**Product: small AC servo motor with built-in position feedback**

**Who needs it and why**
- Builders of small automation equipment need it to turn ball screws, grippers and the wrist axes of small robots.
- They have a 24 V amplifier and little room, and want one part that bolts on and plugs in.

**Output**
- 20 W at the shaft: 0.0637 N m continuous at 3000 rpm, 0.191 N m peak, 5000 rpm top speed.
- Position steps of 0.05 degrees or finer, even enough for smooth slow running.
- No holding torque is needed without power.

**Loads and surroundings**
- Shaft: 44 N across, 9.5 mm in front of the mounting face, and a 14 N outward pull.
- Full output without a break in 40 °C air, on an aluminium plate 150 x 150 x 3 mm.
- IP55, except at the shaft opening and the plug.

**Must fit**
- 28 mm square face; pilot 20 h7, 2 mm high; two M2.5 cap screws on a 33 mm circle, put in from the motor's side.
- Shaft 6 h6, ending 16 mm from the face, with two flats at right angles, 0.5 mm deep and 13 mm long.
- One 12-way plug, two rows at 4.2 mm pitch. The amplifier supplies three phases from its 24 V bus, 5 V and an RS-485 line. It limits current and models overload.

**Limits**
- At most 75 mm behind the mounting face, not counting the free leads.
- Outlets at most 8 mm above one side.
- At most 250 g with leads.

**Business**
- 12,000 a year.
- Factory cost at most €60.
- We wind, machine, assemble and test small motors. Outside suppliers cover castings, forgings, extrusions, pressings, plastic and rubber parts, sintered parts, circuit boards, heat treatment and coatings.

# The design

Positions along the shaft are measured from the mounting face, negative to the rear.

## What the brief asks of the shaft and winding

1. **Power.** 0.0637 N m at 3000 rpm (314 rad/s) is 20 W. The shaft must also reach 5000 rpm, so the motor drives it directly.
2. **Bearing loads.** The bearing centres lie at -3 and -35 mm, 32 mm apart. The 44 N side load puts 44 x 44.5 / 32 = 61 N on the front bearing and 17 N on the rear one.

## Getting 20 W into a 28 mm square

3. **A steel frame that carries flux.** A 26 mm bore leaves walls of 1.0 mm at the flats. With an estimated 0.85 T in the air gap, half a pole sends 7.5 mm x 0.85 T x 2/π / 2 = 2.0 T mm through the yoke. The core's 1.15 mm yoke alone would run at about 1.8 T, in saturation. With the frame behind it, the two share 2.15 mm at about 0.9 T.
   - An aluminium frame would be about 45 g lighter, from some 9 cm³ of metal. The core would then need about 0.4 mm more yoke, which costs a seventh of the slot area. The mass limit has room for steel, so steel wins.
4. **Nine slots, six poles.** Cogging repeats 18 times a turn, so 20 degrees of skew in the ring magnet spans one full period. The magnet is 14 x 11 x 16 mm, with an air gap of 0.3 mm.
5. **One-piece laminations.** Separate teeth would take more copper, but each stator would have to be joined from nine pieces. The cost aim decides for 45 one-piece sheets. The winder's needle then needs a free lane of 0.8 mm between coils. Each tooth takes 130 turns of 0.17 mm wire.
6. **Current.** Nine coils of 4.7 ohm form three parallel deltas, equal to a star of 4.7 / 3 / 3 = 0.52 ohm a phase. The torque constant is estimated at 0.028 N m/A, so rated torque takes 2.3 A and peak torque 6.8 A. Cold copper loss is 3 x 2.3² x 0.52 = 8.3 W. Back-EMF at 5000 rpm is about 7 V peak a phase, against 24 / √3 = 13.9 V available.

## Keeping the disc still while the shaft is pulled

7. **Rear bearing fixed, front bearing sliding.** The reverse is possible, but the flange is aluminium. Its 15 mm seat outgrows the steel ring by about 0.01 mm at 78 °C, which suits a sliding ring and not a fixed one. The rear 695 is bonded into steel against a lip, backed by a snap ring. The code disc sits only 11 mm behind it.
8. **Preload.** A wave washer of 73 N/mm, pressed 0.35 mm, gives 26 N on the front 696. A chosen shim holds its room within 0.05 mm, or 4 N. With a nominal washer, at least 22 N therefore stands against the 14 N pull. The washer's own tolerance isn't in that sum: its order must call for at least 18 N at 0.8 mm, which leaves 14 N at the shim's limit.
9. **Shaft.** Stainless 420, induction hardened at the output end and ground. The highest bending stress is about 29 MPa, at the 5.7 mm undercut by the front bearing's shoulder. Tripled for the notch, that is 87 MPa, against a fatigue strength of about 300 MPa for 420 even when annealed.

## Reading 0.05 degrees in a 28 mm section

10. **Optical, not magnetic.** A magnetic chip is cheaper and can resolve as finely, but its usual error of some tenths of a degree spans several steps. A 20 mm glass disc with 512 lines, divided by four and counted on both edges of two signals, gives 8192 counts, or 0.044 degrees.
11. **One angular datum on each side.** Magnet poles and disc both refer to a keyway in the shaft's tail. Stator and encoder frame share one hole in the frame's rear wall. The remaining error is to be measured at the final test and stored in the encoder's controller, which isn't in the model yet.

## Mounting screws and outlets

12. **Two relieved corners.** The customer's screws go in from behind, so two long corners are hollowed. A 4.5 mm head clears the wall by 0.25 mm. The hollows end 5 mm short of the frame's rear face, so a short angled key has to turn these screws. The other two corners stay full and take the screws that hold the flange.
13. **Phases that plug in.** Soldered leads would hang from the stator while it is glued into a closed cup. Instead, three pins in a rubber grommet plug through the frame into sockets on a connection ring. The pins carry 8 A, against 6.8 A at peak.
14. **Two leads.** Power and signals have a lead each. The two are tied side by side and meet in the one plug. Each lead is gripped at its outlet, so a pull doesn't reach the contacts.

## How the pieces are made at 12,000 a year

- **Frame:** investment cast steel. Hollowing a square bar would turn about two thirds of it into chips. It is cast with walls of 1.9 mm at the flats, then bored to 1.0 mm. Stator bore and bearing seat are cut in one chucking.
- **Flange:** die cast in A380 aluminium, which leads heat to the customer's plate. Pilot, spigot and bearing seat are turned.
- **Laminations:** a progressive die.
- **Insulators, covers, lead clamp and saddle:** moulded in glass-filled PBT, the covers and clamp with draft. The rear insulator is moulded over its nine winding pins.
- **Encoder frame:** moulded in glass-filled PPS.
- **Rotor hub, balance ring and disc hub:** turned from bar.
- **Shaft:** headed, turned, milled, hardened and ground.
- **Seals:** nitrile grommets pressed in moulds; gasket and foam pad die cut.
- **Slot liners and label:** polyester film, die cut. The label is printed with the hot-surface sign.
- **Connection ring and encoder board:** four-layer FR4 circuit boards.
- **Bought:** bearings, magnet, glass disc and mask, emitter, receiver, screws, contacts and plug. Both bearings have clearance MC5, so that play remains after the press fits and with a warm rotor.

## Order of assembly

1. Bond the laminations, push in the liners and fit both insulators. Wind, solder on the connection ring and pot.
2. Bond the rear bearing into the frame and fit the snap ring. Glue in the stator, its key in the rear wall.
3. Press the hub on the shaft. Glue on magnet and balance ring, balance, magnetise, and press on the front bearing.
4. Guide the rotor in from the front, backing up the rear inner ring.
5. Choose the preload shim, then fit the washer, and the flange with sealant round the root of its spigot. Wipe off what is squeezed out.
6. Fit the encoder frame with its emitter, then the disc on its chosen shim, then the board.
7. Thread the encoder lead through grommet and cover and plug it in. Close the cover on its gasket, lay in the foam pad and clamp the lead.
8. Set the saddle, plug in the power lead, screw down its earth tag with sealant on the screw's thread, and bed the power cover in sealant.
9. Latch the contacts into the plug, bind the leads, test, store the commutation offset and label.

For service, the encoder cover comes off once the lead clamp and two long screws are undone. A new encoder board needs the offset measured and stored again.

## Check against the brief

| Target | Verdict |
|---|---|
| 20 W, rated and peak torque | To be tested; the torque constant is an estimate |
| 5000 rpm | To be tested; about 7 V of 13.9 V is used by back-EMF |
| Steps of 0.05 degrees | Met: 0.044 degrees; evenness to be tested |
| No holding torque needed | Met: there is no brake, and the shaft turns freely without current |
| 44 N across | Shaft met: 87 MPa with the notch, against about 300 MPa; bearing life, with 61 N on the front one, to be tested |
| 14 N pull | Met with a nominal washer, by at least 22 N of preload; not shown for a weak one until its least load is agreed with the supplier |
| Continuous duty at 40 °C | To be tested; estimates are 78 °C at the frame and 95 °C in the winding |
| IP55 | To be tested; sealant fills the flange joint and the earth screw's thread, which would leak if dry |
| Face, pilot, screws, shaft and plug | Met: 28 mm square; pilot 20 h7, 2 mm high; two clearance holes for M2.5 on 33 mm; shaft 6 h6 to 16 mm, flats 0.5 x 13 mm; 12 ways at 4.2 mm |
| Supply and RS-485 | Open: each circuit has its way in the plug, but the encoder board still needs its controller and RS-485 driver |
| 75 mm behind the face | Met: 67.6 mm, at the lead clamp |
| 8 mm above one side | Met: 7 mm, at the power cover |
| 250 g | Met: 220 g with leads |
| €60 | Not costed; parts, labour and tooling must be priced at 12,000 a year before release. One-piece laminations, the near-shape casting and moulded covers serve it |

**Trade-offs**
- There is no shaft seal, so liquid standing on the mounting face can get in. The flange's close spigot alone won't keep out a water jet, and water that follows the braid into the power cover could pass a dry earth screw's thread into the frame. Anaerobic sealant therefore closes both. It fills gaps of up to 0.1 mm, and the spigot leaves (26 - 25.98) / 2 = 0.01 mm all round. The earth passes through the tag, which lies on bare steel. Before release, the IP55 test must be passed.
- There is no temperature sensor. The winding relies on the amplifier's overload model.
- At 78 °C the frame can burn a hand at a brief touch. The label carries the hot-surface sign, and the mounting instructions require a guard that lets air through wherever hands can reach the motor. The guard is part of the customer's machine, since one on the motor would outgrow the 28 mm square; the motor comes without it. Buyers must still be asked whether they can fit one, and until they answer the hazard stays open.
- The needle's lane leaves part of each slot without copper.

design.py (build123d, millimetres) builds the pieces and their assembly, and ends with product, the parts list, where each made piece names the folder of its shop programs. Its other words: bodies: what moves as one, the first standing still; joins: how the copies of a body hold; joints: a tree, each at 0 in the pose drawn; cables: drawn only; order: each copy with the way it comes from, and how far; show: about six seconds of the product at work; stands: false if it is held, hung or bolted down; mounted: what a wall, door or bench holds; in_place: wound, tied or threaded where it sits; yearly: how many are made in a year; spec: the ratings, loads, sizes and flows of such a product; drives: what moves each axis. Part 1 of 2:

FILE: design.py
"""20 W AC servo motor on a 28 mm flange, with an optical encoder and two leads in one 12-way plug.

Pieces on the motor's axis are built with Z along the shaft, Y toward the outlets, and Z = 0 at the mounting face.
"""

import math

from build123d import *


# Body
SIDE = 28
CORNER_R = 0.8
LEAD_IN = 0.3
FRAME_FRONT = -5.5
FRAME_REAR = -37
RELIEF_END = -32
RELIEF_ROOT = 14  # clears the 4.5 mm head of an M2.5 cap screw by 0.25
RELIEF_R = 14
RELIEF_FILLET, RELIEF_BLEND = 0.5, 1.2
FULL_CORNER = 45
RELIEVED_CORNER = 135

# Screws: M2 x 0.4 pan heads with captive spring and plain washers
SCREW_D = 2
SCREW_PITCH = 0.4
SCREW_CLEAR = 2.3
HEAD_D, HEAD_H = 3.5, 1.3
SPRING_WASHER_D, SPRING_WASHER_T = 3.9, 0.5
WASHER_D, WASHER_T = 4.3, 0.3
WASHERS = SPRING_WASHER_T + WASHER_T
TAPPED, DRILLED = 4, 5.2  # blind holes in the frame
FORMING_LENGTH, FORMING_PITCH, FORMING_PILOT = 6, 0.6, 1.7  # thread-forming screws for plastics

# Flange: 28 mm servo face, pilot 20 h7, two holes for M2.5 on a 33 mm circle
PILOT_D, PILOT_H = 20, 2
BOLT_CIRCLE = 33
MOUNT_HOLE_D = 2.9
FLANGE_DRAFT = 1.5
FLANGE_NOTCH_FLOOR = -3.5
FLANGE_NOTCH_WALL = 14.05
FLANGE_NOTCH_DRAFT = 3
FLANGE_SCREW_D, FLANGE_SCREW_PITCH, FLANGE_SCREW_LENGTH, FLANGE_SCREW_CLEAR = 2.5, 0.45, 8, 2.7
FLANGE_HEAD, FLANGE_WASHERS = (4.4, 1.7), ((4.7, 0.5), (4.3, 0.6))
FLANGE_SHANK = FLANGE_SCREW_LENGTH - sum(t for _, t in FLANGE_WASHERS)
FLANGE_TAPPED, FLANGE_DRILLED = 5.8, 7.2
SPIGOT_D, SPIGOT_H = 25.98, 1.3
SHAFT_PASSAGE_D = 6.6
POCKET_IN_R, POCKET_OUT_R, POCKET_FLOOR, POCKET_DRAFT, POCKET_FILLET = 9.2, 11.9, -2.8, 6, 0.8

# Bearings as bore, outside, width, outside of the inner ring, inside of the outer ring's face
FRONT_BEARING = (6, 15, 5, 8.9, 11.9)
REAR_BEARING = (5, 13, 4, 7.6, 10.3)
FRONT_BEARING_Z = FRAME_FRONT
REAR_BEARING_Z = FRAME_REAR
FRONT_SEAT_END = 0.5
RACE_DEPTH = 0.35
WAVE_OD, WAVE_ID, WAVE_T, WAVE_FREE, WAVES = 14.6, 12, 0.25, 1.15, 3  # 73 N a mm: 26 N in its room of 0.8, against a rated pull of 14 N
PRELOAD_SHIM_T = 0.2  # chosen from 0.05 to 0.65, to set the wave washer's room within 0.05
REAR_SEAT_D = 13.02  # the fixed outer ring is bonded against the lip with retaining compound
SNAP_GROOVE_D, SNAP_GROOVE_W = 13.6, 1.1  # for ring SB 13
SNAP_ID, SNAP_T, SNAP_GAP = 11, 1, 3

# Inside of the frame
STATOR_BORE = 26
RING_ROOM_D, RING_ROOM_END, CAST_ROOM_D = 25.3, -30.5, 24.2
REAR_WALL, REAR_WALL_FILLET = -31.2, 0.8
BOSS_D, BOSS_H, LIP_D = 16, 1.2, 10.6
WIRE_SLOT_W, WIRE_SLOT_FLOOR = 3.4, 8
KEY_ANGLE, KEY_HOLE_D = 330, 2.5  # one hole through the rear wall clocks the stator from the front and the encoder from behind
EARTH_SCREW, EARTH_SCREW_LENGTH = (6.3, -27.9), 3  # the frame is left bare under the tag

# Stator: nine slots, wound in one run from pin to pin as three deltas in parallel; 0.52 ohm a phase, taken as a star
SLOTS = 9
FIRST_TOOTH = 110
SLOT_PITCH = 360 / SLOTS
LAMINATIONS, LAMINATION_T, VARNISH = 45, 0.35, 0.01
CORE_D, CORE_BORE = 25.96, 14.6
NOTCH_D, NOTCH_ANGLE = 1, FIRST_TOOTH + 3 * SLOT_PITCH  # clocks the core in the stacking die and the winder
STACK = LAMINATIONS * (LAMINATION_T + VARNISH)  # gauged to 0.2 by adding or leaving out a sheet; 0.7 is free in front of it
STACK_FRONT = -9.5
STACK_REAR = STACK_FRONT - STACK
STACK_MIDDLE = STACK_FRONT - STACK / 2
TOOTH_W, TIP_ROOT, TIP_EDGE = 2.4, 8, 7.5
SLOT_OPENING, SLOT_BOTTOM, SLOT_CORNER_R = 1.3, 11.6, 0.45
LINER_T, LINER_PLAY, LINER_LIP_R = 0.125, 0.02, 0.28
INSULATOR_D, INSULATOR_T = 25.1, 0.8
FRONT_INSULATOR_H, REAR_INSULATOR_H = 2, 3.4
COIL_FLANGE_H = 2.3
LINER_LENGTH = STACK + 2 * INSULATOR_T
COIL_START, COIL_SHOULDER, COIL_TOE, COIL_TOE_BUILD = 8.15, 10.9, 11.4, 0.8  # along the tooth: the winding's start, deepest place and end
NEEDLE_LANE = 0.8  # stays free between two coils for the winder's needle of 0.6
TURNS, MAGNET_WIRE_D = 130, 0.17  # 0.19 over the enamel: the turns cover 68 % of a coil's side of 5.4 mm2
POTTING_BORE = 16.9
PIN_R, PIN_D, PIN_DEPTH, PIN_TIP = 7.4, 0.5, 1.7, 0.3  # a winding pin is moulded in at the tip of each tooth
PIN_POST_W, WRAP_H = 1.5, 0.45

# Connection ring, with the three sockets into which the power lead is plugged
RING_OD, RING_ID, RING_T = 25.1, 13, 1
RING_Z = STACK_REAR - REAR_INSULATOR_H - RING_T
PIN_HOLE = 0.75
LUG_ANGLES, LUG_W, LUG_PLAY, KEY_LENGTH = (50, 210, KEY_ANGLE), 2.2, 0.1, 2.6
PHASE_X, PHASE_STANDOFF = {"U": -2, "V": 0.6, "W": 3.2}, 1.1
PHASE_Z = RING_Z - PHASE_STANDOFF
PHASE_SOCKET_D, PHASE_SOCKET_Y, TAIL_Y, TAIL_PIN_D, TAIL_HOLE = 1.7, (8.6, 11.2), 10.3, 0.9, 1.1
PHASE_PIN_D, PHASE_GRIP, PHASE_PIN_END, BARREL_D, BARREL_Y, BARREL_COLLAR = 1, 0.02, 8.8, 1.5, (11.5, 14.2), (1.8, 0.4)

# Shaft: 6 h6, with two flats at right angles for the set screws of a coupling
SHAFT_D, SHAFT_TIP, SHAFT_CHAMFER = 6, 16, 0.4
FLAT_DEPTH, FLAT_LENGTH = 0.5, 13
COLLAR_D, COLLAR_END = 8, -6.7
HUB_SEAT_D, NECK_D, TAIL_D, SHAFT_REAR = 6.98, 6.6, 4.99, -46.8
KNURL_D, KNURL_END = 7.08, -16  # a straight knurl drives the hub, and the ground seat behind it centres it
KNURL_BLANK_D = 7  # the knurl is raised from the size of the hub's bore, so its crests yield into its own grooves and the hub doesn't swell
KEYWAY_W, KEYWAY_FLOOR, KEYWAY_END = 1.05, 1.6, -45.4  # the datum of both the magnet's poles and the code disc
UNDERCUT_W, UNDERCUT_DEPTH = 1, 0.15
TAIL_TAPPED, TAIL_DRILLED, CENTRE_D = 4.6, 6, 2.2

# Rotor: six-pole ring magnet with 20 degrees of skew
MAGNET_OD, MAGNET_ID, MAGNET_LENGTH = 14, 11, 16
ROTOR_HUB_D, ROTOR_HUB_BORE = 10.8, 7  # leaves 0.1 for an elastic adhesive, cured at 80 C, so that the warm hub doesn't strain the magnet
MAGNET_PILOT_D, MAGNET_PILOT_H = 10.94, 1  # centres the magnet, and stays dry
ROTOR_LIP_D, ROTOR_LIP_H, BALANCE_D, BALANCE_RING_T = 13.5, 2.6, 12.4, 4.8  # the hub's lip and a brass ring are the two balancing planes
ROTOR_HUB_LENGTH = ROTOR_LIP_H + MAGNET_LENGTH + 0.1
ROTOR_HUB_END = COLLAR_END - ROTOR_HUB_LENGTH
HUB_SEAT_END = ROTOR_HUB_END - BALANCE_RING_T

# Encoder: 512 lines, 0.108 apart, which the receiver divides by four; both edges of A and B give 8192 counts
DISC_D, DISC_BORE, DISC_T, DISC_FRONT, DISC_LINES = 20, 7, 1, -48.2, 512
SHIM_OD, SHIM_T = 7, 0.2  # chosen from 0.05 to 0.4, to set the disc 0.2 from the mask
DISC_HUB_FRONT = REAR_BEARING_Z - SHIM_T
DISC_HUB_D, DISC_HUB_BORE, DISC_SEAT_D, DISC_SEAT_T, DISC_SPIGOT_D = 7.2, 5, 9.4, 3.4, 6.94
DISC_HUB_WEB, DISC_HUB_SEAT, DISC_HUB_END, DISC_HUB_RECESS = -47.1, -48.1, -49.6, 4.8
HUB_PIN_D, HUB_PIN_LENGTH, HUB_PIN_HOLE, HUB_PIN_Z = 1, 3, 1.05, -46
TRACK_R = 7.8
BASE_T, BASE_PLAY, BASE_HOLE_D, BASE_SCREW_R = 2.4, 0.15, 9, 10
PILOT_RIB_D, PILOT_RIB_CRUSH, BASE_PEG_D, BASE_PEG_H = 1.2, 0.02, 2.4, 2
POST_AT, POST_D, POST_HOLE_DEPTH, POST_CORE_D = 9.3, 4.2, 6.5, 2.4
DOWEL_AT, DOWEL_POST_D, DOWEL_WEB, DOWEL_D, DOWEL_H, DOWEL_HOLE = (10.2, 5.4), 2.2, 1.4, 1.26, 1.4, 1.3
TOWER_D, TOWER_TOP, SEAT_PLAY = 7.3, -44.4, 0.1
LED_D, LED_CAN, LED_LENS_D, LED_LENGTH, LED_RIM_D, LED_RIM_T, LED_BASE = 4.7, 4.6, 4.2, 5.8, 5.4, 0.3, -40.8  # TO-46 can with a lens
LED_PITCH, LED_LEAD, LED_LEAD_R, LED_LEAD_Z, LED_HOLE = 2.54, 0.45, 10.9, -39.1, 0.8
BOARD_SIDE, BOARD_T, BOARD_FRONT, BOARD_CORNER_R, BOARD_HOLE_D = 23.8, 1, -50.8, 1.5, 2.2
BOARD_REAR = BOARD_FRONT - BOARD_T
RECEIVER_SIDE, RECEIVER_T, MASK_SIDE, MASK_T = 4.4, 1, 4, 0.4
WAYS, WAY_PITCH, SOCKET_Y = 5, 1.25, 5.2  # JST GH, side entry
SOCKET = (9.5, 4.05, 4.25)
INNER_PLUG = (7.5, 5.7, 2.9)
PLUG_DEPTH, PLUG_GRIP = 3.3, 0.02

# Encoder cover
GASKET_T, GASKET_GAP, GASKET_INSET = 1, 0.75, 0.15
COVER_SIDE, COVER_WALL, COVER_DRAFT, COVER_EDGE_R = 27.8, 1.5, 1, 0.4
COVER_FRONT = FRAME_REAR - GASKET_GAP
COVER_REAR = -61
COVER_SCREW_AT = 11.2
COVER_NOTCH_R, COVER_NOTCH_FLOOR = 2.7, -57.4
PILLAR_R, STOP_R = 3, 1.9

# Encoder outlet
OUTLET_W, OUTLET_FRONT, OUTLET_TOP, OUTLET_REAR = 15.5, -51.2, 18, -67.6
OUTLET_CORNER_R, OUTLET_BLEND = 1.2, 0.7
SADDLE_BOTTOM = 9.4
ENCODER_LEAD_D, ENCODER_LEAD_Y = 5, 13.9
WINDOW_W, WINDOW_FRONT, SILL_Y, WINDOW_RIB = 10.4, -54, 10.4, 1.2
CLAMP_W, CLAMP_FRONT, CLAMP_TOP, CLAMP_EAR_T = 12.8, -52.9, 19.2, 2
CLAMP_SCREW = (5.4, -64.8)
COLLAR_SEAT_D, COLLAR_SEAT_L, COLLAR_SQUEEZE, GROMMET_SQUEEZE = 6.4, 1.4, 0.2, 0.9
BITE_D, BITE_W = 4.4, 1.2  # a rib in saddle and clamp, between the screws, squeezes the lead by 12 %
PAD_LEDGE, PAD_DEPTH, PAD_T = 0.8, 1, 1.5
PAD = (WINDOW_FRONT + PAD_LEDGE - COVER_REAR - COVER_WALL, WINDOW_W + 2 * PAD_LEDGE)
PAD_Z = COVER_REAR + COVER_WALL + PAD[0] / 2

# Power outlet
POWER_COVER = (14, 15, 7)
POWER_COVER_X, POWER_COVER_Z = 2, -31.75
POWER_COVER_REAR = POWER_COVER_Z - POWER_COVER[0] / 2
POWER_WALL, POWER_CORNER_R, POWER_EDGE_R = 1.1, 1, 0.5
POWER_SCREW_Z, POWER_SCREW_SPAN, POWER_SEAT_H = -35, 11, 4.2
NOTCH_R, NOTCH_WALL = 2.25, 0.8
POWER_LEAD_D, POWER_LEAD_H, MOUTH_W = 6, 3.1, 6.1
POWER_WIRE_D, SIGNAL_WIRE_D = 1.3, 1  # AWG 20 and AWG 26
# Between the cover's screws the braid is drawn down on its wires, and two pairs of ribs squeeze both, 3.1 high, by a tenth
BRAID_NECK_D, BRAID_NECK_H, CHANNEL_W = 3.6, 3.8, 3.7
GRIP_Z, GRIP_LENGTH, GRIP_RIB_W, GRIP_GAP = -36, 3, 1, 2.8
SADDLE_PEG_Z, SADDLE_PEG_D, SADDLE_PEG_H, SADDLE_HOLE_D = -35.3, 1.5, 1.5, 1.6
POWER_GROMMET_T, POWER_GROMMET_DEPTH, POWER_GROMMET_RIM, POWER_GROMMET_EAR, POWER_SQUEEZE = 1, 1.25, 0.5, (2.4, 7.8), 0.2
HEEL_H = 0.4  # the cover's overhang stays this far above the frame's face, clear of the encoder cover
BEAD = 0.8
TAG_T, TAG_REACH, TAG_W, TAG_H, TAG_ANGLE = 0.3, 3.2, 1.8, 3.4, 270  # the grommet's rim stops the tag turning with its screw

# Label
LABEL = (23.5, 19, 0.1)
LABEL_R, LABEL_Z, LABEL_Y = 1.5, -18.1, -3.5

# Plug: Mini-Fit Jr. receptacle, two rows of six at 4.2 mm
PLUG_COLUMNS, PLUG_PITCH = 6, 4.2
PLUG_BODY = (10, 26.4, 9.6)
SILO_SIDE, SILO_LENGTH, SILO_KEY = 3.7, 9.6, 0.8
CAVITY_SIDE, NECK_SIDE, SILO_BORE, NECK_LENGTH = 3.5, 2, 2.7, 1.2
CONTACT_SIDE, SIGNAL_CRIMP_SIDE, CONTACT_START, CONTACT_END = 1.9, 1.4, 4.6, 18.6
PLUG_AT, PLUG_HEADING, PLUG_PITCH_UP, PLUG_ROLL = (-9.9, -82.3, 19.2), 27, 9, 7
POWER_WAYS = {"U": (0, 1), "V": (0, 0), "W": (1, 0), "PE": (1, 1)}  # column and row
SIGNAL_WAYS = {"shield": (2, 0), "D+": (3, 1), "D-": (3, 0), "5V": (4, 1), "0V": (4, 0)}
FILLED_WAYS = POWER_WAYS | SIGNAL_WAYS

# Harness: each tie as the encoder lead's place in it, the leads' direction, and the way across to the power lead
TIE_W, TIE_T, TIE_HEAD = 2.5, 0.9, (3.6, 2.1, 3.8)
LEAD_SPACING = (ENCODER_LEAD_D + POWER_LEAD_D) / 2
TIES = (((-110.6, -24.7, 27), (-0.4, -1, -0.08), (-0.1, 0.15, -1)), ((-38, -79.4, 22.5), (1, -0.08, -0.02), (0, 0.5, -1)))
SHRINK_D, SHRINK_LENGTH, SHRINK_NECK_D, SHRINK_NECK, SHRINK_WALL = 6.3, 9.8, 4, 3.4, 0.65
SHRINK_AT, SHRINK_WAY = (-24.5, -82, 21.4), (1, -0.2, -0.14)

ON_BASE = (Align.CENTER, Align.CENTER, Align.MIN)
ON_TOP = (Align.CENTER, Align.CENTER, Align.MAX)


def slope(degrees):
    return math.tan(math.radians(degrees))


def polar(r, degrees):
    return r * math.cos(math.radians(degrees)), r * math.sin(math.radians(degrees))


def opposite(x, y):
    return [(x, y), (-x, -y)]


FLANGE_SCREWS = opposite(*polar(BOLT_CIRCLE / 2, FULL_CORNER))
MOUNT_HOLES = opposite(*polar(BOLT_CIRCLE / 2, RELIEVED_CORNER))
COVER_SCREWS = opposite(-COVER_SCREW_AT, COVER_SCREW_AT)
BASE_SCREWS = opposite(BASE_SCREW_R, 0)
POSTS = opposite(POST_AT, POST_AT)
POWER_SCREWS = [(POWER_COVER_X + way * POWER_SCREW_SPAN / 2, POWER_SCREW_Z) for way in (-1, 1)]
CLAMP_SCREWS = [(way * CLAMP_SCREW[0], CLAMP_SCREW[1]) for way in (-1, 1)]
TOOTH_ANGLES = [FIRST_TOOTH + k * SLOT_PITCH for k in range(SLOTS)]
PINS = [polar(PIN_R, a) for a in TOOTH_ANGLES]
KEY_HOLE = polar((INSULATOR_D - INSULATOR_T) / 2, KEY_ANGLE)
DOWELS = opposite(*DOWEL_AT)
WIRE_SLOT_X = PHASE_X["U"], PHASE_X["W"]


def across(z):
    """The plane across the shaft at z."""
    return Plane.XY.offset(z)


def above(y):
    """The plane parallel to the outlet face at height y; its sketches run along the shaft, then across."""
    return Plane.ZX.offset(y)


def half_section(points):
    """A closed outline of (radius, z), to be revolved about Z."""
    with BuildSketch(Plane.XZ) as section:
        with BuildLine():
            Polyline(*points, close=True)
        make_face()
    return section.sketch


def drill_point(d):
    return d / 2 / slope(59)


def tapped_hole(tapped, drilled, d=SCREW_D, pitch=SCREW_PITCH):
    """A blind tapped hole below z = 0, with the drill's point."""
    core = d - pitch
    with BuildPart() as hole:
        revolve(half_section([(0, 0), (d / 2, 0), (d / 2, -tapped), (core / 2, -tapped), (core / 2, -drilled), (0, -drilled - drill_point(core))]))
    return hole.part


def corner_patches(r, z=0, mirrored=False):
    """The two corners of the cover's screws, out from radius r round each screw."""
    size = 12
    middle = COVER_SCREW_AT - r + size / 2
    with BuildSketch(across(z)) as patches:
        with Locations(*opposite(middle if mirrored else -middle, middle)):
            RectangleRounded(size, size, r)
    return patches.sketch


def cover_room(z, inset=0.0, pillar=PILLAR_R):
    """The inside of the encoder cover at z, which narrows with the draft."""
    inset += (COVER_FRONT - z) * slope(COVER_DRAFT)
    side = COVER_SIDE - 2 * (COVER_WALL + inset)
    with BuildSketch(across(z)) as room:
        RectangleRounded(side, side, CORNER_R)
        add(corner_patches(pillar + inset), mode=Mode.SUBTRACT)
    return room.sketch


# ---------------------------------------------------------------- frame and flange


def body_section(blend=0.0):
    """The square less its two reliefs, with a blend where these meet the faces."""
    with BuildSketch() as section:
        RectangleRounded(SIDE, SIDE, CORNER_R)
        with PolarLocations(RELIEF_ROOT + RELIEF_R, 2, RELIEVED_CORNER, rotate=False):
            Circle(RELIEF_R, mode=Mode.SUBTRACT)
        if blend:
            fillet(section.vertices().filter_by(lambda v: v.X * v.Y < 0), blend)
    return section.sketch


def wire_slot(grow=0.0):
    """The slot over the phase sockets, about their line; it runs along the shaft, then across."""
    with BuildSketch() as slot:
        with Locations((0, sum(WIRE_SLOT_X) / 2)):
            SlotCenterToCenter(WIRE_SLOT_X[1] - WIRE_SLOT_X[0], WIRE_SLOT_W + 2 * grow, rotation=90)
    return slot.sketch


def frame_skin(front=FRAME_FRONT, rear=FRAME_REAR):
    """The square body, with the two hollow reliefs that clear the mounting screws."""
    with BuildPart() as reliefs:
        with BuildSketch(across(RELIEF_END)):
            with PolarLocations(RELIEF_ROOT + RELIEF_R, 2, RELIEVED_CORNER, rotate=False):
                Circle(RELIEF_R)
        extrude(amount=-RELIEF_END)
        fillet(reliefs.edges().group_by(Axis.Z)[0], RELIEF_FILLET)
    with BuildPart() as skin:
        with BuildSketch(across(rear)):
            RectangleRounded(SIDE, SIDE, CORNER_R)
        extrude(amount=front - rear)
        add(reliefs.part, mode=Mode.SUBTRACT)
        with BuildSketch(across(RELIEF_END + RELIEF_FILLET)):
            add(body_section())
            add(body_section(RELIEF_BLEND), mode=Mode.SUBTRACT)
        extrude(amount=-RELIEF_END, mode=Mode.SUBTRACT)
    return skin.part


def frame_room():
    """The cup's inside as it is cast."""
    with BuildPart() as room:
        with BuildSketch(across(REAR_WALL)):
            Circle(CAST_ROOM_D / 2)
        extrude(amount=-REAR_WALL)
        fillet(room.edges().sort_by(Axis.Z)[0], REAR_WALL_FILLET)
    return room.part


def make_stator_frame():
    # A steel cup that holds the fixed bearing and backs the stator's yoke, which at 1.15 mm would saturate alone
    bore, seat, groove, boss = STATOR_BORE / 2, REAR_SEAT_D / 2, SNAP_GROOVE_D / 2, BOSS_D / 2
    groove_z, boss_end = REAR_BEARING_Z + REAR_BEARING[2], FRAME_REAR - BOSS_H
    with BuildPart() as frame:
        add(frame_skin())
        revolve(half_section([(0, FRAME_REAR), (boss, FRAME_REAR), (boss, boss_end + LEAD_IN), (boss - LEAD_IN, boss_end), (0, boss_end)]))
        add(frame_room(), mode=Mode.SUBTRACT)
        revolve(half_section([
            (0, FRAME_FRONT), (bore + LEAD_IN, FRAME_FRONT), (bore, FRAME_FRONT - LEAD_IN), (bore, STACK_REAR),
            (RING_ROOM_D / 2, STACK_REAR), (RING_ROOM_D / 2, RING_ROOM_END), (seat + LEAD_IN, RING_ROOM_END),
            (seat + LEAD_IN, REAR_WALL), (seat, REAR_WALL - LEAD_IN), (seat, groove_z + SNAP_GROOVE_W), (groove, groove_z + SNAP_GROOVE_W), (groove, groove_z),
            (seat, groove_z), (seat, REAR_BEARING_Z), (LIP_D / 2, REAR_BEARING_Z), (LIP_D / 2, boss_end), (0, boss_end)]), mode=Mode.SUBTRACT)
        with Locations(*[(x, y, FRAME_FRONT) for x, y in FLANGE_SCREWS]):
            add(tapped_hole(FLANGE_TAPPED, FLANGE_DRILLED, FLANGE_SCREW_D, FLANGE_SCREW_PITCH), mode=Mode.SUBTRACT)
        # Tapped through; the cover's two holes come out in the reliefs, outside the gasket
        with BuildSketch(across(FRAME_REAR)):
            with Locations(*COVER_SCREWS, *BASE_SCREWS):
                Circle(SCREW_D / 2)
        extrude(amount=REAR_WALL - FRAME_REAR, mode=Mode.SUBTRACT)
        with Locations((*KEY_HOLE, FRAME_REAR)):
            Cylinder(KEY_HOLE_D / 2, RING_ROOM_END - FRAME_REAR + LEAD_IN, align=ON_BASE, mode=Mode.SUBTRACT)
        with Locations(*[above(SIDE / 2).location * Pos(z, x) for x, z in POWER_SCREWS]):
            add(tapped_hole(TAPPED, DRILLED), mode=Mode.SUBTRACT)
        with BuildSketch(above(SIDE / 2)):
            with Locations(EARTH_SCREW[::-1]):
                Circle(SCREW_D / 2)
        extrude(amount=-TAPPED, mode=Mode.SUBTRACT)
        with Locations(above(SIDE / 2).location * Pos(SADDLE_PEG_Z, POWER_COVER_X)):
            Cylinder(SADDLE_HOLE_D / 2, SADDLE_PEG_H + LEAD_IN, align=ON_TOP, mode=Mode.SUBTRACT)
        with BuildSketch(above(SIDE / 2)):
            with Locations((PHASE_Z, 0)):
                add(wire_slot())
        extrude(amount=WIRE_SLOT_FLOOR - SIDE / 2, mode=Mode.SUBTRACT)
        chamfer(frame.edges(Select.LAST).group_by(Axis.Y)[-1], LEAD_IN)
    return frame.part


def flange_skin(front=0.0, rear=FRAME_FRONT):
    """The drafted square plate, with two corners cut back for the heads of its screws."""
    size = 16
    with BuildPart() as skin:
        with BuildSketch(across(rear)):
            RectangleRounded(SIDE, SIDE, CORNER_R)
            offset(amount=(FRAME_FRONT - rear) * slope(FLANGE_DRAFT))
        extrude(amount=front - rear, taper=FLANGE_DRAFT)
        for corner in (FULL_CORNER, FULL_CORNER + 180):
            with BuildSketch(across(FLANGE_NOTCH_FLOOR)):
                with PolarLocations(FLANGE_NOTCH_WALL + size / 2, 1, corner):
                    Rectangle(size, size)
            extrude(amount=front - FLANGE_NOTCH_FLOOR + 1, taper=-FLANGE_NOTCH_DRAFT, mode=Mode.SUBTRACT)
    return skin.part


def flange_pocket():
    """The ring that is cored out behind the flange, in front of the coil ends."""
    mouth = FRAME_FRONT - 2 * SPIGOT_H
    inner, outer = ([r + way * (FRAME_FRONT - z) * slope(POCKET_DRAFT) for z in (mouth, POCKET_FLOOR)] for r, way in ((POCKET_IN_R, -1), (POCKET_OUT_R, 1)))
    with BuildPart() as pocket:
        with BuildSketch(Plane.XZ) as section:
            Polygon((inner[0], mouth), (outer[0], mouth), (outer[1], POCKET_FLOOR), (inner[1], POCKET_FLOOR), align=None)
            fillet(section.vertices().group_by(Axis.Y)[-1], POCKET_FILLET)
        revolve()
    return pocket.part


def make_flange():
    pilot, spigot, seat, spigot_end = PILOT_D / 2, SPIGOT_D / 2, FRONT_BEARING[1] / 2, FRAME_FRONT - SPIGOT_H
    with BuildPart() as flange:
        add(flange_skin())
        revolve(half_section([(0, 0), (pilot, 0), (pilot, PILOT_H - LEAD_IN), (pilot - LEAD_IN, PILOT_H), (0, PILOT_H)]))
        revolve(half_section([(POCKET_OUT_R - 1, FRAME_FRONT), (spigot, FRAME_FRONT), (spigot, spigot_end + LEAD_IN), (spigot - LEAD_IN, spigot_end), (POCKET_OUT_R - 1, spigot_end)]))
        add(flange_pocket(), mode=Mode.SUBTRACT)
        revolve(half_section([(0, FRAME_FRONT), (seat + LEAD_IN, FRAME_FRONT), (seat, FRAME_FRONT + LEAD_IN), (seat, FRONT_SEAT_END),
                              (SHAFT_PASSAGE_D / 2, FRONT_SEAT_END), (SHAFT_PASSAGE_D / 2, PILOT_H), (0, PILOT_H)]), mode=Mode.SUBTRACT)
        with BuildSketch():
            with Locations(*MOUNT_HOLES):
                Circle(MOUNT_HOLE_D / 2)
            with Locations(*FLANGE_SCREWS):
                Circle(FLANGE_SCREW_CLEAR / 2)
        extrude(amount=FRAME_FRONT, mode=Mode.SUBTRACT)
    return flange.part


# ---------------------------------------------------------------- stator


def by_tooth(along, aside):
    """A point beside the tooth on the -Y side of the slot that lies on X."""
    x, y = polar(1, -SLOT_PITCH / 2)
    return along * x - aside * y, along * y + aside * x


def slot_corner(inset=0.0):
    """Where a slot's bottom meets its -Y flank."""
    x = SLOT_BOTTOM - inset
    return x, -(x * slope(SLOT_PITCH / 2) - (TOOTH_W / 2 + inset) / math.cos(math.radians(SLOT_PITCH / 2)))


def slot_side():
    """The -Y half of a slot, from inside the bore over the tooth's tip to the bottom."""
    tip = TIP_EDGE * slope(SLOT_PITCH / 2) - SLOT_OPENING / 2 / math.cos(math.radians(SLOT_PITCH / 2))
    return [(CORE_BORE / 2 - 1, -SLOT_OPENING / 2), by_tooth(TIP_EDGE, tip), by_tooth(TIP_ROOT, TOOTH_W / 2), slot_corner()]


def slot_shape(side, radius=SLOT_CORNER_R):
    with BuildSketch() as slot:
        Polygon(*side, *[(x, -y) for x, y in side[::-1]], align=None)
        fillet(slot.vertices().group_by(Axis.X)[-1], radius)
    return slot.sketch


def make_lamination():
    with BuildPart() as lamination:
        with BuildSketch():
            Circle(CORE_D / 2)
            Circle(CORE_BORE / 2, mode=Mode.SUBTRACT)
            with PolarLocations(0, SLOTS, FIRST_TOOTH + SLOT_PITCH / 2):
                add(slot_shape(slot_side()), mode=Mode.SUBTRACT)
            with Locations(polar(CORE_D / 2, NOTCH_ANGLE)):
                Circle(NOTCH_D / 2, mode=Mode.SUBTRACT)
        extrude(amount=LAMINATION_T)
    return lamination.part


def lip_angle():
    """By how much the underside of a tooth's tip turns away from its flank."""
    edge, root, corner = (Vector(*point) for point in slot_side()[1:])
    return (edge - root).get_angle(root - corner)


def liner_side(inset):
    """The -Y half of a liner's face: the end of its lip, the lip's root, and the slot's corner."""
    edge, root = slot_side()[1:3]
    (x, y), (dx, dy) = edge, by_tooth(*polar(inset, 90 - lip_angle()))
    return [(x + dx, y + dy), by_tooth(TIP_ROOT + inset * slope(lip_angle() / 2), TOOTH_W / 2 + inset), slot_corner(inset)]


def make_slot_liner():
    # A lip at each edge covers the underside of the tooth's tip, out to the slot's opening
    outer, inner = liner_side(LINER_PLAY), liner_side(LINER_PLAY + LINER_T)
    faces = [[*side, *[(x, -y) for x, y in side[::-1]]] for side in (outer, inner)]
    with BuildPart() as liner:
        with BuildSketch() as section:
            Polygon(*faces[0], *faces[1][::-1], align=None)
            for side, inset in ((outer, LINER_PLAY), (inner, LINER_PLAY + LINER_T)):
                for bend, radius in zip(side[1:], (LINER_LIP_R, SLOT_CORNER_R)):
                    fillet(section.vertices().filter_by(lambda v: math.dist((v.X, -abs(v.Y)), bend) < 1e-4), radius - inset)
        extrude(amount=LINER_LENGTH / 2, both=True)
    return liner.part


def insulator(height):
    """An end cap of the core: a plate with a wall outside the coils and a flange on each tooth's tip. A tooth lies on X."""
    outside, inside, bore = INSULATOR_D / 2, INSULATOR_D / 2 - INSULATOR_T, COIL_START - INSULATOR_T
    with BuildSketch() as plate:
        Circle(outside)
        Circle(bore, mode=Mode.SUBTRACT)
        with PolarLocations(0, SLOTS, SLOT_PITCH / 2):
            add(slot_shape(slot_side()), mode=Mode.SUBTRACT)
    with BuildPart() as cap:
        extrude(plate.sketch, amount=INSULATOR_T)
        with BuildSketch():
            add(plate.sketch)
            RegularPolygon(COIL_START, SLOTS, major_radius=False, rotation=SLOT_PITCH / 2, mode=Mode.INTERSECT)
        extrude(amount=COIL_FLANGE_H)
        with BuildSketch():
            add(plate.sketch)
            Circle(inside, mode=Mode.SUBTRACT)
        extrude(amount=height)
    return cap.part


def make_front_insulator():
    return insulator(FRONT_INSULATOR_H)


def winding_pins():
    """The nine pins, as they stand in the rear insulator."""
    with BuildPart() as pins:
        with Locations((0, 0, COIL_FLANGE_H - PIN_DEPTH)), PolarLocations(PIN_R, SLOTS):
            add(make_terminal_pin())
    return pins.part


def make_rear_insulator():
    # Three unevenly spaced lugs centre and clock the connection ring; one runs on as the key that clocks the stator in the frame
    outside, inside = INSULATOR_D / 2, INSULATOR_D / 2 - INSULATOR_T
    with BuildPart() as cap:
        add(insulator(REAR_INSULATOR_H))
        with BuildSketch():
            with PolarLocations(PIN_R, SLOTS):
                RectangleRounded(2 * (COIL_START - PIN_R), PIN_POST_W, LEAD_IN)
        extrude(amount=COIL_FLANGE_H)
        add(winding_pins(), mode=Mode.SUBTRACT)
        for angle in LUG_ANGLES:
            with BuildSketch(across(REAR_INSULATOR_H)):
                Circle(outside)
                Circle(inside, mode=Mode.SUBTRACT)
                with PolarLocations(inside, 1, FIRST_TOOTH - angle):
                    Rectangle(4 * INSULATOR_T, LUG_W, mode=Mode.INTERSECT)
            extrude(amount=RING_T + KEY_LENGTH * (angle == KEY_ANGLE))
        chamfer(cap.edges().group_by(Axis.Z)[-1].filter_by(GeomType.LINE), 2 * LEAD_IN)
    return cap.part


def make_terminal_pin():
    with BuildPart() as pin:
        Cylinder(PIN_D / 2, PIN_DEPTH + REAR_INSULATOR_H - COIL_FLANGE_H + RING_T + PIN_TIP, align=ON_BASE)
        chamfer(pin.edges().filter_by(GeomType.CIRCLE), PIN_D / 4)
    return pin.part


def make_coil():
    # The turns are drawn as one body, with its ends wrapped round its own tooth's pin and the next one's
    width = TOOTH_W + 2 * (LINER_T + LINER_PLAY)
    lane = NEEDLE_LANE / 2 / math.cos(math.radians(SLOT_PITCH / 2))
    builds = [(along, along * slope(SLOT_PITCH / 2) - lane - width / 2) for along in (COIL_START, COIL_SHOULDER)]
    with BuildPart() as coil:
        for along, build in (*builds, (COIL_TOE, COIL_TOE_BUILD)):
            with BuildSketch(Plane.YZ.offset(along)):
                RectangleRounded(width + 2 * build, LINER_LENGTH + 2 * build, build)
        loft(ruled=True)
        with BuildSketch(Plane.YZ):
            Rectangle(width, LINER_LENGTH)
        extrude(amount=CORE_D / 2, mode=Mode.SUBTRACT)
        for k in range(2):
            z = -STACK / 2 - COIL_FLANGE_H - WRAP_H * (k + 0.5)
            pin, turn = Vector(*polar(PIN_R, k * SLOT_PITCH), z), Vector(COIL_SHOULDER, k * TOOTH_W / 3, z)
            with BuildSketch(Plane(origin=pin, z_dir=turn - pin)):
                Circle(MAGNET_WIRE_D / 2)
            extrude(amount=(turn - pin).length)
            with Locations(pin):
                Cylinder(PIN_D / 2 + MAGNET_WIRE_D, WRAP_H)
                Cylinder(PIN_D / 2, WRAP_H, mode=Mode.SUBTRACT)
    return coil.part


def make_potting():
    # Resin sets the coils and leads their heat to the core; what soaks between the turns is weighed but not drawn
    coil, lane_start, lane_end = make_coil(), TIP_EDGE, SLOT_BOTTOM - LINER_T - 0.1
    with BuildPart() as resin:
        for face, way, height in ((STACK_FRONT, 1, FRONT_INSULATOR_H), (STACK_REAR, -1, REAR_INSULATOR_H)):
            with BuildSketch(across(face + way * INSULATOR_T)):
                Circle(INSULATOR_D / 2 - INSULATOR_T)
                Circle(POTTING_BORE / 2, mode=Mode.SUBTRACT)
            extrude(amount=way * (height - INSULATOR_T))
        with BuildSketch(across(STACK_MIDDLE)):
            with PolarLocations(lane_start, SLOTS, FIRST_TOOTH + SLOT_PITCH / 2):
                Rectangle(lane_end - lane_start, NEEDLE_LANE - 0.1, align=(Align.MIN, Align.CENTER))
        extrude(amount=LINER_LENGTH / 2, both=True)
        with Locations((0, 0, STACK_MIDDLE)), PolarLocations(0, SLOTS, FIRST_TOOTH):
            add(coil, mode=Mode.SUBTRACT)
    return resin.part


def ring_outline():
    with BuildSketch() as outline:
        Circle(RING_OD / 2)
        Circle(RING_ID / 2, mode=Mode.SUBTRACT)
        for angle in LUG_ANGLES:
            with PolarLocations(INSULATOR_D / 2 + 1 - INSULATOR_T - 2 * LUG_PLAY, 1, angle):
                RectangleRounded(2, LUG_W + 6 * LUG_PLAY, 0.5, mode=Mode.SUBTRACT)
    return outline.sketch


def make_connection_ring():
    with BuildPart() as ring:
        with BuildSketch():
            add(ring_outline())
            with Locations(*PINS):
                Circle(PIN_HOLE / 2, mode=Mode.SUBTRACT)
            with Locations(*[(x, TAIL_Y) for x in PHASE_X.values()]):
                Circle(TAIL_HOLE / 2, mode=Mode.SUBTRACT)
        extrude(amount=RING_T)
    return ring.part


def make_phase_socket():
    # It lies along Y, with its solder tail on +Z; the spring fingers in its bore are drawn as a slight grip
    bottom, mouth = PHASE_SOCKET_Y
    with BuildPart() as socket:
        with BuildSketch(above(bottom)):
            Circle(PHASE_SOCKET_D / 2)
        extrude(amount=mouth - bottom)
        with Locations((0, TAIL_Y)):
            Cylinder(TAIL_PIN_D / 2, PHASE_STANDOFF + RING_T, align=ON_BASE)
            Cylinder(TAIL_HOLE / 2 + 0.2, PHASE_STANDOFF, align=ON_BASE)
        with BuildSketch(above(bottom)):
            Circle((PHASE_PIN_D - PHASE_GRIP) / 2)
        extrude(amount=mouth - bottom, mode=Mode.SUBTRACT)
        chamfer(socket.edges().group_by(Axis.Y)[-1].sort_by(SortBy.RADIUS)[0], 0.25)
    return socket.part


def make_phase_contact():
    # A pin with a crimp barrel; its collar bears on the grommet as it is plugged in. Z = 0 on the motor's axis
    pin, barrel, collar, seat = PHASE_PIN_D / 2, BARREL_D / 2, BARREL_COLLAR[0] / 2, SIDE / 2 - POWER_GROMMET_DEPTH
    with BuildPart() as contact:
        revolve(half_section([
            (0, PHASE_PIN_END), (pin - LEAD_IN, PHASE_PIN_END), (pin, PHASE_PIN_END + LEAD_IN), (pin, BARREL_Y[0]), (barrel, BARREL_Y[0]), (barrel, seat - BARREL_COLLAR[1]),
            (collar, seat - BARREL_COLLAR[1]), (collar, seat), (barrel, seat), (barrel, BARREL_Y[1]), (0, BARREL_Y[1])]))
    return contact.part


# ---------------------------------------------------------------- rotor and bearings


def shaft_outline():
    """Radius and z from the tip to the tail, with an undercut at each ground shoulder."""
    front, collar, seat, neck, journal, tail = (d / 2 for d in (SHAFT_D, COLLAR_D, HUB_SEAT_D, NECK_D, REAR_BEARING[0], TAIL_D))
    shoulder = REAR_BEARING_Z + REAR_BEARING[2]
    return [
        (front - SHAFT_CHAMFER, SHAFT_TIP), (front, SHAFT_TIP - SHAFT_CHAMFER), (front, FRONT_BEARING_Z + UNDERCUT_W),
        (front - UNDERCUT_DEPTH, FRONT_BEARING_Z + UNDERCUT_W), (front - UNDERCUT_DEPTH, FRONT_BEARING_Z), (collar, FRONT_BEARING_Z), (collar, COLLAR_END),
        (seat - UNDERCUT_DEPTH, COLLAR_END), (seat - UNDERCUT_DEPTH, COLLAR_END - UNDERCUT_W), (KNURL_D / 2, COLLAR_END - UNDERCUT_W),
        (KNURL_D / 2, KNURL_END), (seat, KNURL_END), (seat, HUB_SEAT_END),
        (neck, HUB_SEAT_END - 2 * LEAD_IN), (neck, shoulder), (journal - UNDERCUT_DEPTH, shoulder), (journal - UNDERCUT_DEPTH, shoulder - UNDERCUT_W),
        (journal, shoulder - UNDERCUT_W), (journal, REAR_BEARING_Z), (tail, REAR_BEARING_Z - LEAD_IN), (tail, SHAFT_REAR + LEAD_IN), (tail - LEAD_IN, SHAFT_REAR)]


def make_shaft():
    with BuildPart() as shaft:
        revolve(half_section([(0, SHAFT_TIP), *shaft_outline(), (0, SHAFT_REAR)]))
        with BuildSketch(across(SHAFT_TIP)):
            with PolarLocations(SHAFT_D / 2, 2, 90, 90, endpoint=True):
                Rectangle(2 * FLAT_DEPTH, SHAFT_D)
        extrude(amount=-FLAT_LENGTH, mode=Mode.SUBTRACT)
        with Locations(Pos(0, 0, SHAFT_REAR) * Rot(180, 0, 0)):
            add(tapped_hole(TAIL_TAPPED, TAIL_DRILLED), mode=Mode.SUBTRACT)
        with BuildSketch(above(KEYWAY_FLOOR)):
            with Locations((SHAFT_REAR, 0)):
                SlotCenterToCenter(2 * (KEYWAY_END - SHAFT_REAR), KEYWAY_W)
        extrude(amount=TAIL_D / 2, mode=Mode.SUBTRACT)
    return shaft.part


def rotor_hub_outline():
    hub, pilot, lip, bore, length = ROTOR_HUB_D / 2, MAGNET_PILOT_D / 2, ROTOR_LIP_D / 2, ROTOR_HUB_BORE / 2, ROTOR_HUB_LENGTH
    pilot_end = ROTOR_LIP_H + MAGNET_PILOT_H
    return [(bore, LEAD_IN), (bore + LEAD_IN, 0), (lip, 0), (lip, ROTOR_LIP_H), (pilot, ROTOR_LIP_H), (pilot, pilot_end), (hub, pilot_end + LEAD_IN),
            (hub, length - LEAD_IN), (hub - LEAD_IN, length), (bore, length)]


def make_rotor_hub():
    with BuildPart() as hub:
        revolve(half_section(rotor_hub_outline()))
    return hub.part


def make_balance_ring():
    ring, bore = BALANCE_D / 2, ROTOR_HUB_BORE / 2
    with BuildPart() as balance:
        revolve(half_section([(bore, LEAD_IN), (bore + LEAD_IN, 0), (ring - LEAD_IN, 0), (ring, LEAD_IN), (ring, BALANCE_RING_T), (bore, BALANCE_RING_T)]))
    return balance.part


def make_ring_magnet():
    with BuildPart() as magnet:
        Cylinder(MAGNET_OD / 2, MAGNET_LENGTH, align=ON_BASE)
        Cylinder(MAGNET_ID / 2, MAGNET_LENGTH, align=ON_BASE, mode=Mode.SUBTRACT)
        chamfer(magnet.edges().filter_by(GeomType.CIRCLE), LEAD_IN)
    return magnet.part


def inner_ring(bore, outside, width, inner, face):
    with BuildPart() as ring:
        Cylinder(inner / 2, width, align=ON_BASE)
        Cylinder(bore / 2, width, align=ON_BASE, mode=Mode.SUBTRACT)
        with Locations((0, 0, width / 2)):
            Torus((bore + outside) / 4, (bore + outside) / 4 - inner / 2 + RACE_DEPTH, mode=Mode.SUBTRACT)
    return ring.part


def outer_ring(bore, outside, width, inner, face):
    """The outer ring, with balls and shields as one body."""
    shield, edge = 0.3, 0.2
    r0, r1, r2 = inner / 2 + 0.05, face / 2, outside / 2
    with BuildPart() as ring:
        revolve(half_section([(r0, shield), (r1, shield), (r1, 0), (r2 - edge, 0), (r2, edge), (r2, width - edge), (r2 - edge, width), (r1, width), (r1, width - shield), (r0, width - shield)]))
        with Locations((0, 0, width / 2)):
            Torus((bore + outside) / 4, (bore + outside) / 4 - inner / 2 + RACE_DEPTH - 0.02)
    return ring.part


def make_front_inner_ring():
    return inner_ring(*FRONT_BEARING)


def make_front_outer_ring():
    return outer_ring(*FRONT_BEARING)


def make_rear_inner_ring():
    return inner_ring(*REAR_BEARING)


def make_rear_outer_ring():
    return outer_ring(*REAR_BEARING)


def make_wave_washer():
    # Drawn at its free height, 0.35 mm more than its room
    steps, rise, r = 4 * WAVES, (WAVE_FREE - WAVE_T) / 2, (WAVE_OD + WAVE_ID) / 4
    with BuildPart() as washer:
        for k in range(steps):
            for part in (0, 0.25, 0.5, 0.75, 1):
                angle = (k + part) * 360 / steps
                height = WAVE_FREE / 2 + rise * math.cos(math.radians(WAVES * angle))
                with BuildSketch(Plane.XZ.rotated((0, 0, angle))):
                    with Locations((r, height)):
                        Rectangle((WAVE_OD - WAVE_ID) / 2, WAVE_T)
            loft()
    return washer.part


def make_preload_shim():
    with BuildPart() as shim:
        Cylinder(WAVE_OD / 2, PRELOAD_SHIM_T, align=ON_BASE)
        Cylinder(WAVE_ID / 2, PRELOAD_SHIM_T, align=ON_BASE, mode=Mode.SUBTRACT)
    return shim.part


def make_snap_ring():
    with BuildPart() as ring:
        with BuildSketch():
            Circle(SNAP_GROOVE_D / 2)
            Circle(SNAP_ID / 2, mode=Mode.SUBTRACT)
            with Locations((0, -SNAP_GROOVE_D / 2)):
                Rectangle(SNAP_GAP, SNAP_GROOVE_D / 2, mode=Mode.SUBTRACT)
        extrude(amount=SNAP_T)
    return ring.part


# ---------------------------------------------------------------- encoder


def encoder_base_outline():
    """The encoder frame's plate, which pilots the gasket and the cover."""
    return Pos(0, 0, BASE_T) * cover_room(FRAME_REAR - BASE_T, BASE_PLAY)


def make_encoder_frame():
    base_top = FRAME_REAR - BASE_T
    with BuildPart() as frame:
        extrude(encoder_base_outline(), amount=BASE_T, dir=(0, 0, -1))
        for x, y in POSTS:
            with Locations(Pos(x, y, base_top) * Rot(180, 0, 0)):
                Cone(POST_D / 2 + (base_top - BOARD_FRONT) * slope(COVER_DRAFT), POST_D / 2, base_top - BOARD_FRONT, align=ON_BASE)
        # Two dowels, each tied to a post by a web, locate the board and with it the receiver; a peg clocks the frame to the stator's key
        for (x, y), post in zip(DOWELS, POSTS):
            with Locations(Pos(x, y, base_top) * Rot(180, 0, 0)):
                Cone(DOWEL_POST_D / 2 + (base_top - BOARD_FRONT) * slope(COVER_DRAFT), DOWEL_POST_D / 2, base_top - BOARD_FRONT, align=ON_BASE)
            with BuildSketch(across(BOARD_FRONT)):
                SlotCenterPoint((Vector(x, y) + Vector(post)) / 2, post, DOWEL_WEB)
            extrude(amount=base_top - BOARD_FRONT, taper=-COVER_DRAFT)
            with Locations((*post, BOARD_FRONT)):
                Cone(FORMING_PILOT / 2 + 0.03, FORMING_PILOT / 2 - 0.03, POST_HOLE_DEPTH, align=ON_BASE, mode=Mode.SUBTRACT)
            with Locations((x, y, BOARD_FRONT)):
                Cylinder(DOWEL_D / 2, DOWEL_H, align=ON_TOP)
        chamfer(frame.edges().group_by(Axis.Z)[0], LEAD_IN)
        with Locations((*KEY_HOLE, FRAME_REAR)):
            Cylinder(BASE_PEG_D / 2, BASE_PEG_H, align=ON_BASE)
        chamfer(frame.edges().group_by(Axis.Z)[-1], LEAD_IN)
        with Locations(Pos(0, -TRACK_R, base_top) * Rot(180, 0, 0)):
            Cone(TOWER_D / 2, TOWER_D / 2 - (base_top - TOWER_TOP) * slope(COVER_DRAFT), base_top - TOWER_TOP, align=ON_BASE)
        for hollow in encoder_frame_hollows():
            add(hollow, mode=Mode.SUBTRACT)
    return frame.part

def encoder_frame_hollows():
    """The pilot bore with three ribs that centre it on the boss without play, the emitter's seat with the slot for its leads, the screw holes, and the posts' cores."""
    recess, rim_seat = FRAME_REAR - BOSS_H - 2 * SEAT_PLAY, LED_BASE - LED_RIM_T
    pilot, rim, lens, base_top = BOSS_D / 2 + SEAT_PLAY, LED_RIM_D / 2 + SEAT_PLAY, LED_D / 2 + SEAT_PLAY / 2, FRAME_REAR - BASE_T
    with BuildPart() as hollows:
        revolve(half_section([(0, FRAME_REAR), (pilot + LEAD_IN, FRAME_REAR), (pilot, FRAME_REAR - LEAD_IN), (pilot, recess), (BASE_HOLE_D / 2, recess), (BASE_HOLE_D / 2, base_top), (0, base_top)]))
        with Locations((0, 0, FRAME_REAR - LEAD_IN)), PolarLocations((BOSS_D + PILOT_RIB_D) / 2 - PILOT_RIB_CRUSH, 3, 90):
            Cylinder(PILOT_RIB_D / 2, FRAME_REAR - LEAD_IN - recess, align=ON_TOP, mode=Mode.SUBTRACT)
        with Locations((0, -TRACK_R, FRAME_REAR)):
            Cone(rim, rim + 0.06, FRAME_REAR - rim_seat, align=ON_TOP)
            Cone(lens, lens + 0.12, FRAME_REAR - TOWER_TOP, align=ON_TOP)
        with BuildSketch(across(TOWER_TOP)):
            with Locations((0, -TRACK_R)):
                Rectangle(LED_PITCH + 2 * LED_LEAD, SIDE / 2 - TRACK_R, align=(Align.CENTER, Align.MAX))
        extrude(amount=FRAME_REAR - TOWER_TOP, taper=-COVER_DRAFT)
        with Locations(*[(x, y, FRAME_REAR) for x, y in BASE_SCREWS]):
            Cylinder(SCREW_CLEAR / 2, BASE_T, align=ON_TOP)
        with Locations(*[(x, y, FRAME_REAR) for x, y in POSTS]):
            Cone(POST_CORE_D / 2 - 0.1, POST_CORE_D / 2, FRAME_REAR - BOARD_FRONT - POST_HOLE_DEPTH, align=ON_TOP)
    return hollows.solids()


def make_emitter():
    # A point source behind a collimating lens, whose 4 mm beam covers all tracks; its leads are formed to pass the disc's rim and reach the board
    with BuildPart() as led:
        Cylinder(LED_D / 2, LED_CAN, align=ON_TOP)
        with BuildSketch(Plane.XZ):
            with BuildLine():
                TangentArc((0, -LED_LENGTH), (LED_LENS_D / 2, -LED_CAN), tangent=(1, 0))
                Polyline((LED_LENS_D / 2, -LED_CAN), (0, -LED_CAN), (0, -LED_LENGTH))
            make_face()
        revolve()
        Cylinder(LED_RIM_D / 2, LED_RIM_T, align=ON_TOP)
        out, turn, end, half = TRACK_R - LED_LEAD_R, LED_LEAD_Z - LED_BASE, BOARD_REAR - LED_BASE - 0.4, LED_LEAD / 2
        with BuildSketch(*[Plane.YZ.offset(way * LED_PITCH / 2) for way in (-1, 1)]):
            Polygon((half, -half), (half, turn + half), (out - half, turn + half), (out - half, end), (out + half, end), (out + half, turn - half), (-half, turn - half), (-half, -half), align=None)
        extrude(amount=half, both=True)
    return led.part


def make_disc_hub():
    sleeve, seat, spigot, bore, recess = DISC_HUB_D / 2, DISC_SEAT_D / 2, DISC_SPIGOT_D / 2, DISC_HUB_BORE / 2, DISC_HUB_RECESS / 2
    with BuildPart() as hub:
        revolve(half_section([
            (bore + LEAD_IN, DISC_HUB_FRONT), (sleeve, DISC_HUB_FRONT), (sleeve, DISC_FRONT + DISC_SEAT_T), (seat, DISC_FRONT + DISC_SEAT_T), (seat, DISC_FRONT),
            (spigot, DISC_FRONT), (spigot, DISC_HUB_END + LEAD_IN), (spigot - LEAD_IN, DISC_HUB_END), (recess, DISC_HUB_END), (recess, DISC_HUB_SEAT),
            (SCREW_CLEAR / 2, DISC_HUB_SEAT), (SCREW_CLEAR / 2, DISC_HUB_WEB), (bore, DISC_HUB_WEB), (bore, DISC_HUB_FRONT - LEAD_IN)]))
        with BuildSketch(above(0)):
            with Locations((HUB_PIN_Z, 0)):
                Circle(HUB_PIN_HOLE / 2)
        extrude(amount=seat, mode=Mode.SUBTRACT)
    return hub.part


def make_hub_pin():
    # It stands through the hub's wall into the shaft's keyway
    with BuildPart() as pin:
        Cylinder(HUB_PIN_D / 2, HUB_PIN_LENGTH, align=ON_BASE)
        chamfer(pin.edges().filter_by(GeomType.CIRCLE), 0.1)
    return pin.part


def make_shim():
    with BuildPart() as shim:
        Cylinder(SHIM_OD / 2, SHIM_T, align=ON_BASE)
        Cylinder(DISC_HUB_BORE / 2, SHIM_T, align=ON_BASE, mode=Mode.SUBTRACT)
    return shim.part


def make_code_disc():
    lines, etch, pole_pairs, track_w, track_pitch = DISC_LINES // 8, 0.05, 3, 0.3, 0.6
    with BuildPart() as disc:
        Cylinder(DISC_D / 2, DISC_T, align=ON_BASE)
        Cylinder(DISC_BORE / 2, DISC_T, align=ON_BASE, mode=Mode.SUBTRACT)
        chamfer(disc.edges().filter_by(GeomType.CIRCLE), 0.2)
        with BuildSketch():
            with PolarLocations(TRACK_R + 1, lines):
                Rectangle(1.2, 0.45)
            # The index lies over the hub's pin
            with Locations((0, TRACK_R - 3 * track_pitch)):
                Rectangle(track_w, track_w)
            for phase in range(3):
                for pair in range(pole_pairs):
                    with BuildLine(mode=Mode.PRIVATE) as arc:
                        CenterArc((0, 0), TRACK_R - phase * track_pitch, (pair + phase / 3) * 360 / pole_pairs, 180 / pole_pairs)
                    SlotArc(arc.edge(), track_w)
        extrude(amount=etch, mode=Mode.SUBTRACT)
    return disc.part


def board_outline():
    """Seen from the rear."""
    pillar = PILLAR_R + (COVER_FRONT - BOARD_REAR) * slope(COVER_DRAFT) + LEAD_IN
    with BuildSketch() as outline:
        RectangleRounded(BOARD_SIDE, BOARD_SIDE, BOARD_CORNER_R)
        add(corner_patches(pillar, mirrored=True), mode=Mode.SUBTRACT)
    return outline.sketch


BOARD_SCREWS = [(-x, y) for x, y in POSTS]
BOARD_DOWELS = [(-x, y) for x, y in DOWELS]
LED_PADS = [(way * LED_PITCH / 2, -LED_LEAD_R) for way in (-1, 1)]


def make_encoder_board():
    with BuildPart() as board:
        with BuildSketch():
            add(board_outline())
            with Locations(*BOARD_SCREWS):
                Circle(BOARD_HOLE_D / 2, mode=Mode.SUBTRACT)
            with Locations(*BOARD_DOWELS):
                Circle(DOWEL_HOLE / 2, mode=Mode.SUBTRACT)
            with Locations(*LED_PADS):
                Circle(LED_HOLE / 2, mode=Mode.SUBTRACT)
        extrude(amount=BOARD_T)
    return board.part


def make_receiver():
    with BuildPart() as chip:
        Box(RECEIVER_SIDE, RECEIVER_SIDE, RECEIVER_T, align=ON_BASE)
    return chip.part


def make_mask():
    with BuildPart() as mask:
        Box(MASK_SIDE, MASK_SIDE, MASK_T, align=ON_BASE)
    return mask.part


def plug_tongue(play=0.0):
    """The inner plug's section, with the two ribs that key it."""
    width, _, height = INNER_PLUG
    with BuildSketch(Plane.XZ) as tongue:
        with Locations((0, SOCKET[2] / 2)):
            Rectangle(width + 2 * play, height + 2 * play)
        with Locations(*[(way * (width / 2 - 0.4), (SOCKET[2] + height) / 2) for way in (-1, 1)]):
            Rectangle(0.8 + 2 * play, 0.4 + 2 * play)
    return tongue.sketch


def make_encoder_socket():
    with BuildPart() as socket:
        Box(*SOCKET, align=(Align.CENTER, Align.MAX, Align.MIN))
        extrude(plug_tongue(), amount=PLUG_DEPTH, dir=(0, -1, 0), mode=Mode.SUBTRACT)
    return socket.part


def make_encoder_plug():
    out = INNER_PLUG[1] - PLUG_DEPTH
    with BuildPart() as plug:
        extrude(plug_tongue(PLUG_GRIP), amount=PLUG_DEPTH, dir=(0, -1, 0))
        with Locations((0, out / 2, SOCKET[2] / 2)):
            Box(INNER_PLUG[0] + 0.2, out, SOCKET[2] - 0.2)
    return plug.part


# ---------------------------------------------------------------- covers and seals


def make_gasket():
    side = COVER_SIDE - 2 * GASKET_INSET
    with BuildPart() as gasket:
        with BuildSketch():
            RectangleRounded(side, side, CORNER_R)
            add(Pos(0, 0, -COVER_FRONT) * cover_room(COVER_FRONT), mode=Mode.SUBTRACT)
            add(corner_patches(STOP_R + GASKET_INSET), mode=Mode.SUBTRACT)
        extrude(amount=GASKET_T)
    return gasket.part


def cover_top(z):
    return COVER_SIDE / 2 - (COVER_FRONT - z) * slope(COVER_DRAFT)


def cover_hollow():
    """The room in the cover, which steps in round the two screw recesses."""
    step, floor = COVER_NOTCH_FLOOR + COVER_WALL, COVER_REAR + COVER_WALL
    with BuildPart() as hollow:
        loft([cover_room(COVER_FRONT), cover_room(floor)], ruled=True)
        for patch in corner_patches(COVER_NOTCH_R + COVER_WALL - 0.1, step).faces():
            extrude(patch, amount=step - floor + 1, dir=(0, 0, -1), taper=-COVER_DRAFT, mode=Mode.SUBTRACT)
    return hollow.part


def cover_screw_holes():
    with BuildPart() as holes:
        with Locations(*[(x, y, COVER_NOTCH_FLOOR) for x, y in COVER_SCREWS]):
            length = FRAME_REAR - COVER_NOTCH_FLOOR
            Cone(SCREW_CLEAR / 2 - 0.05, SCREW_CLEAR / 2 - 0.05 + length * slope(COVER_DRAFT / 2 + 0.1), length, align=ON_BASE)
    return holes.part
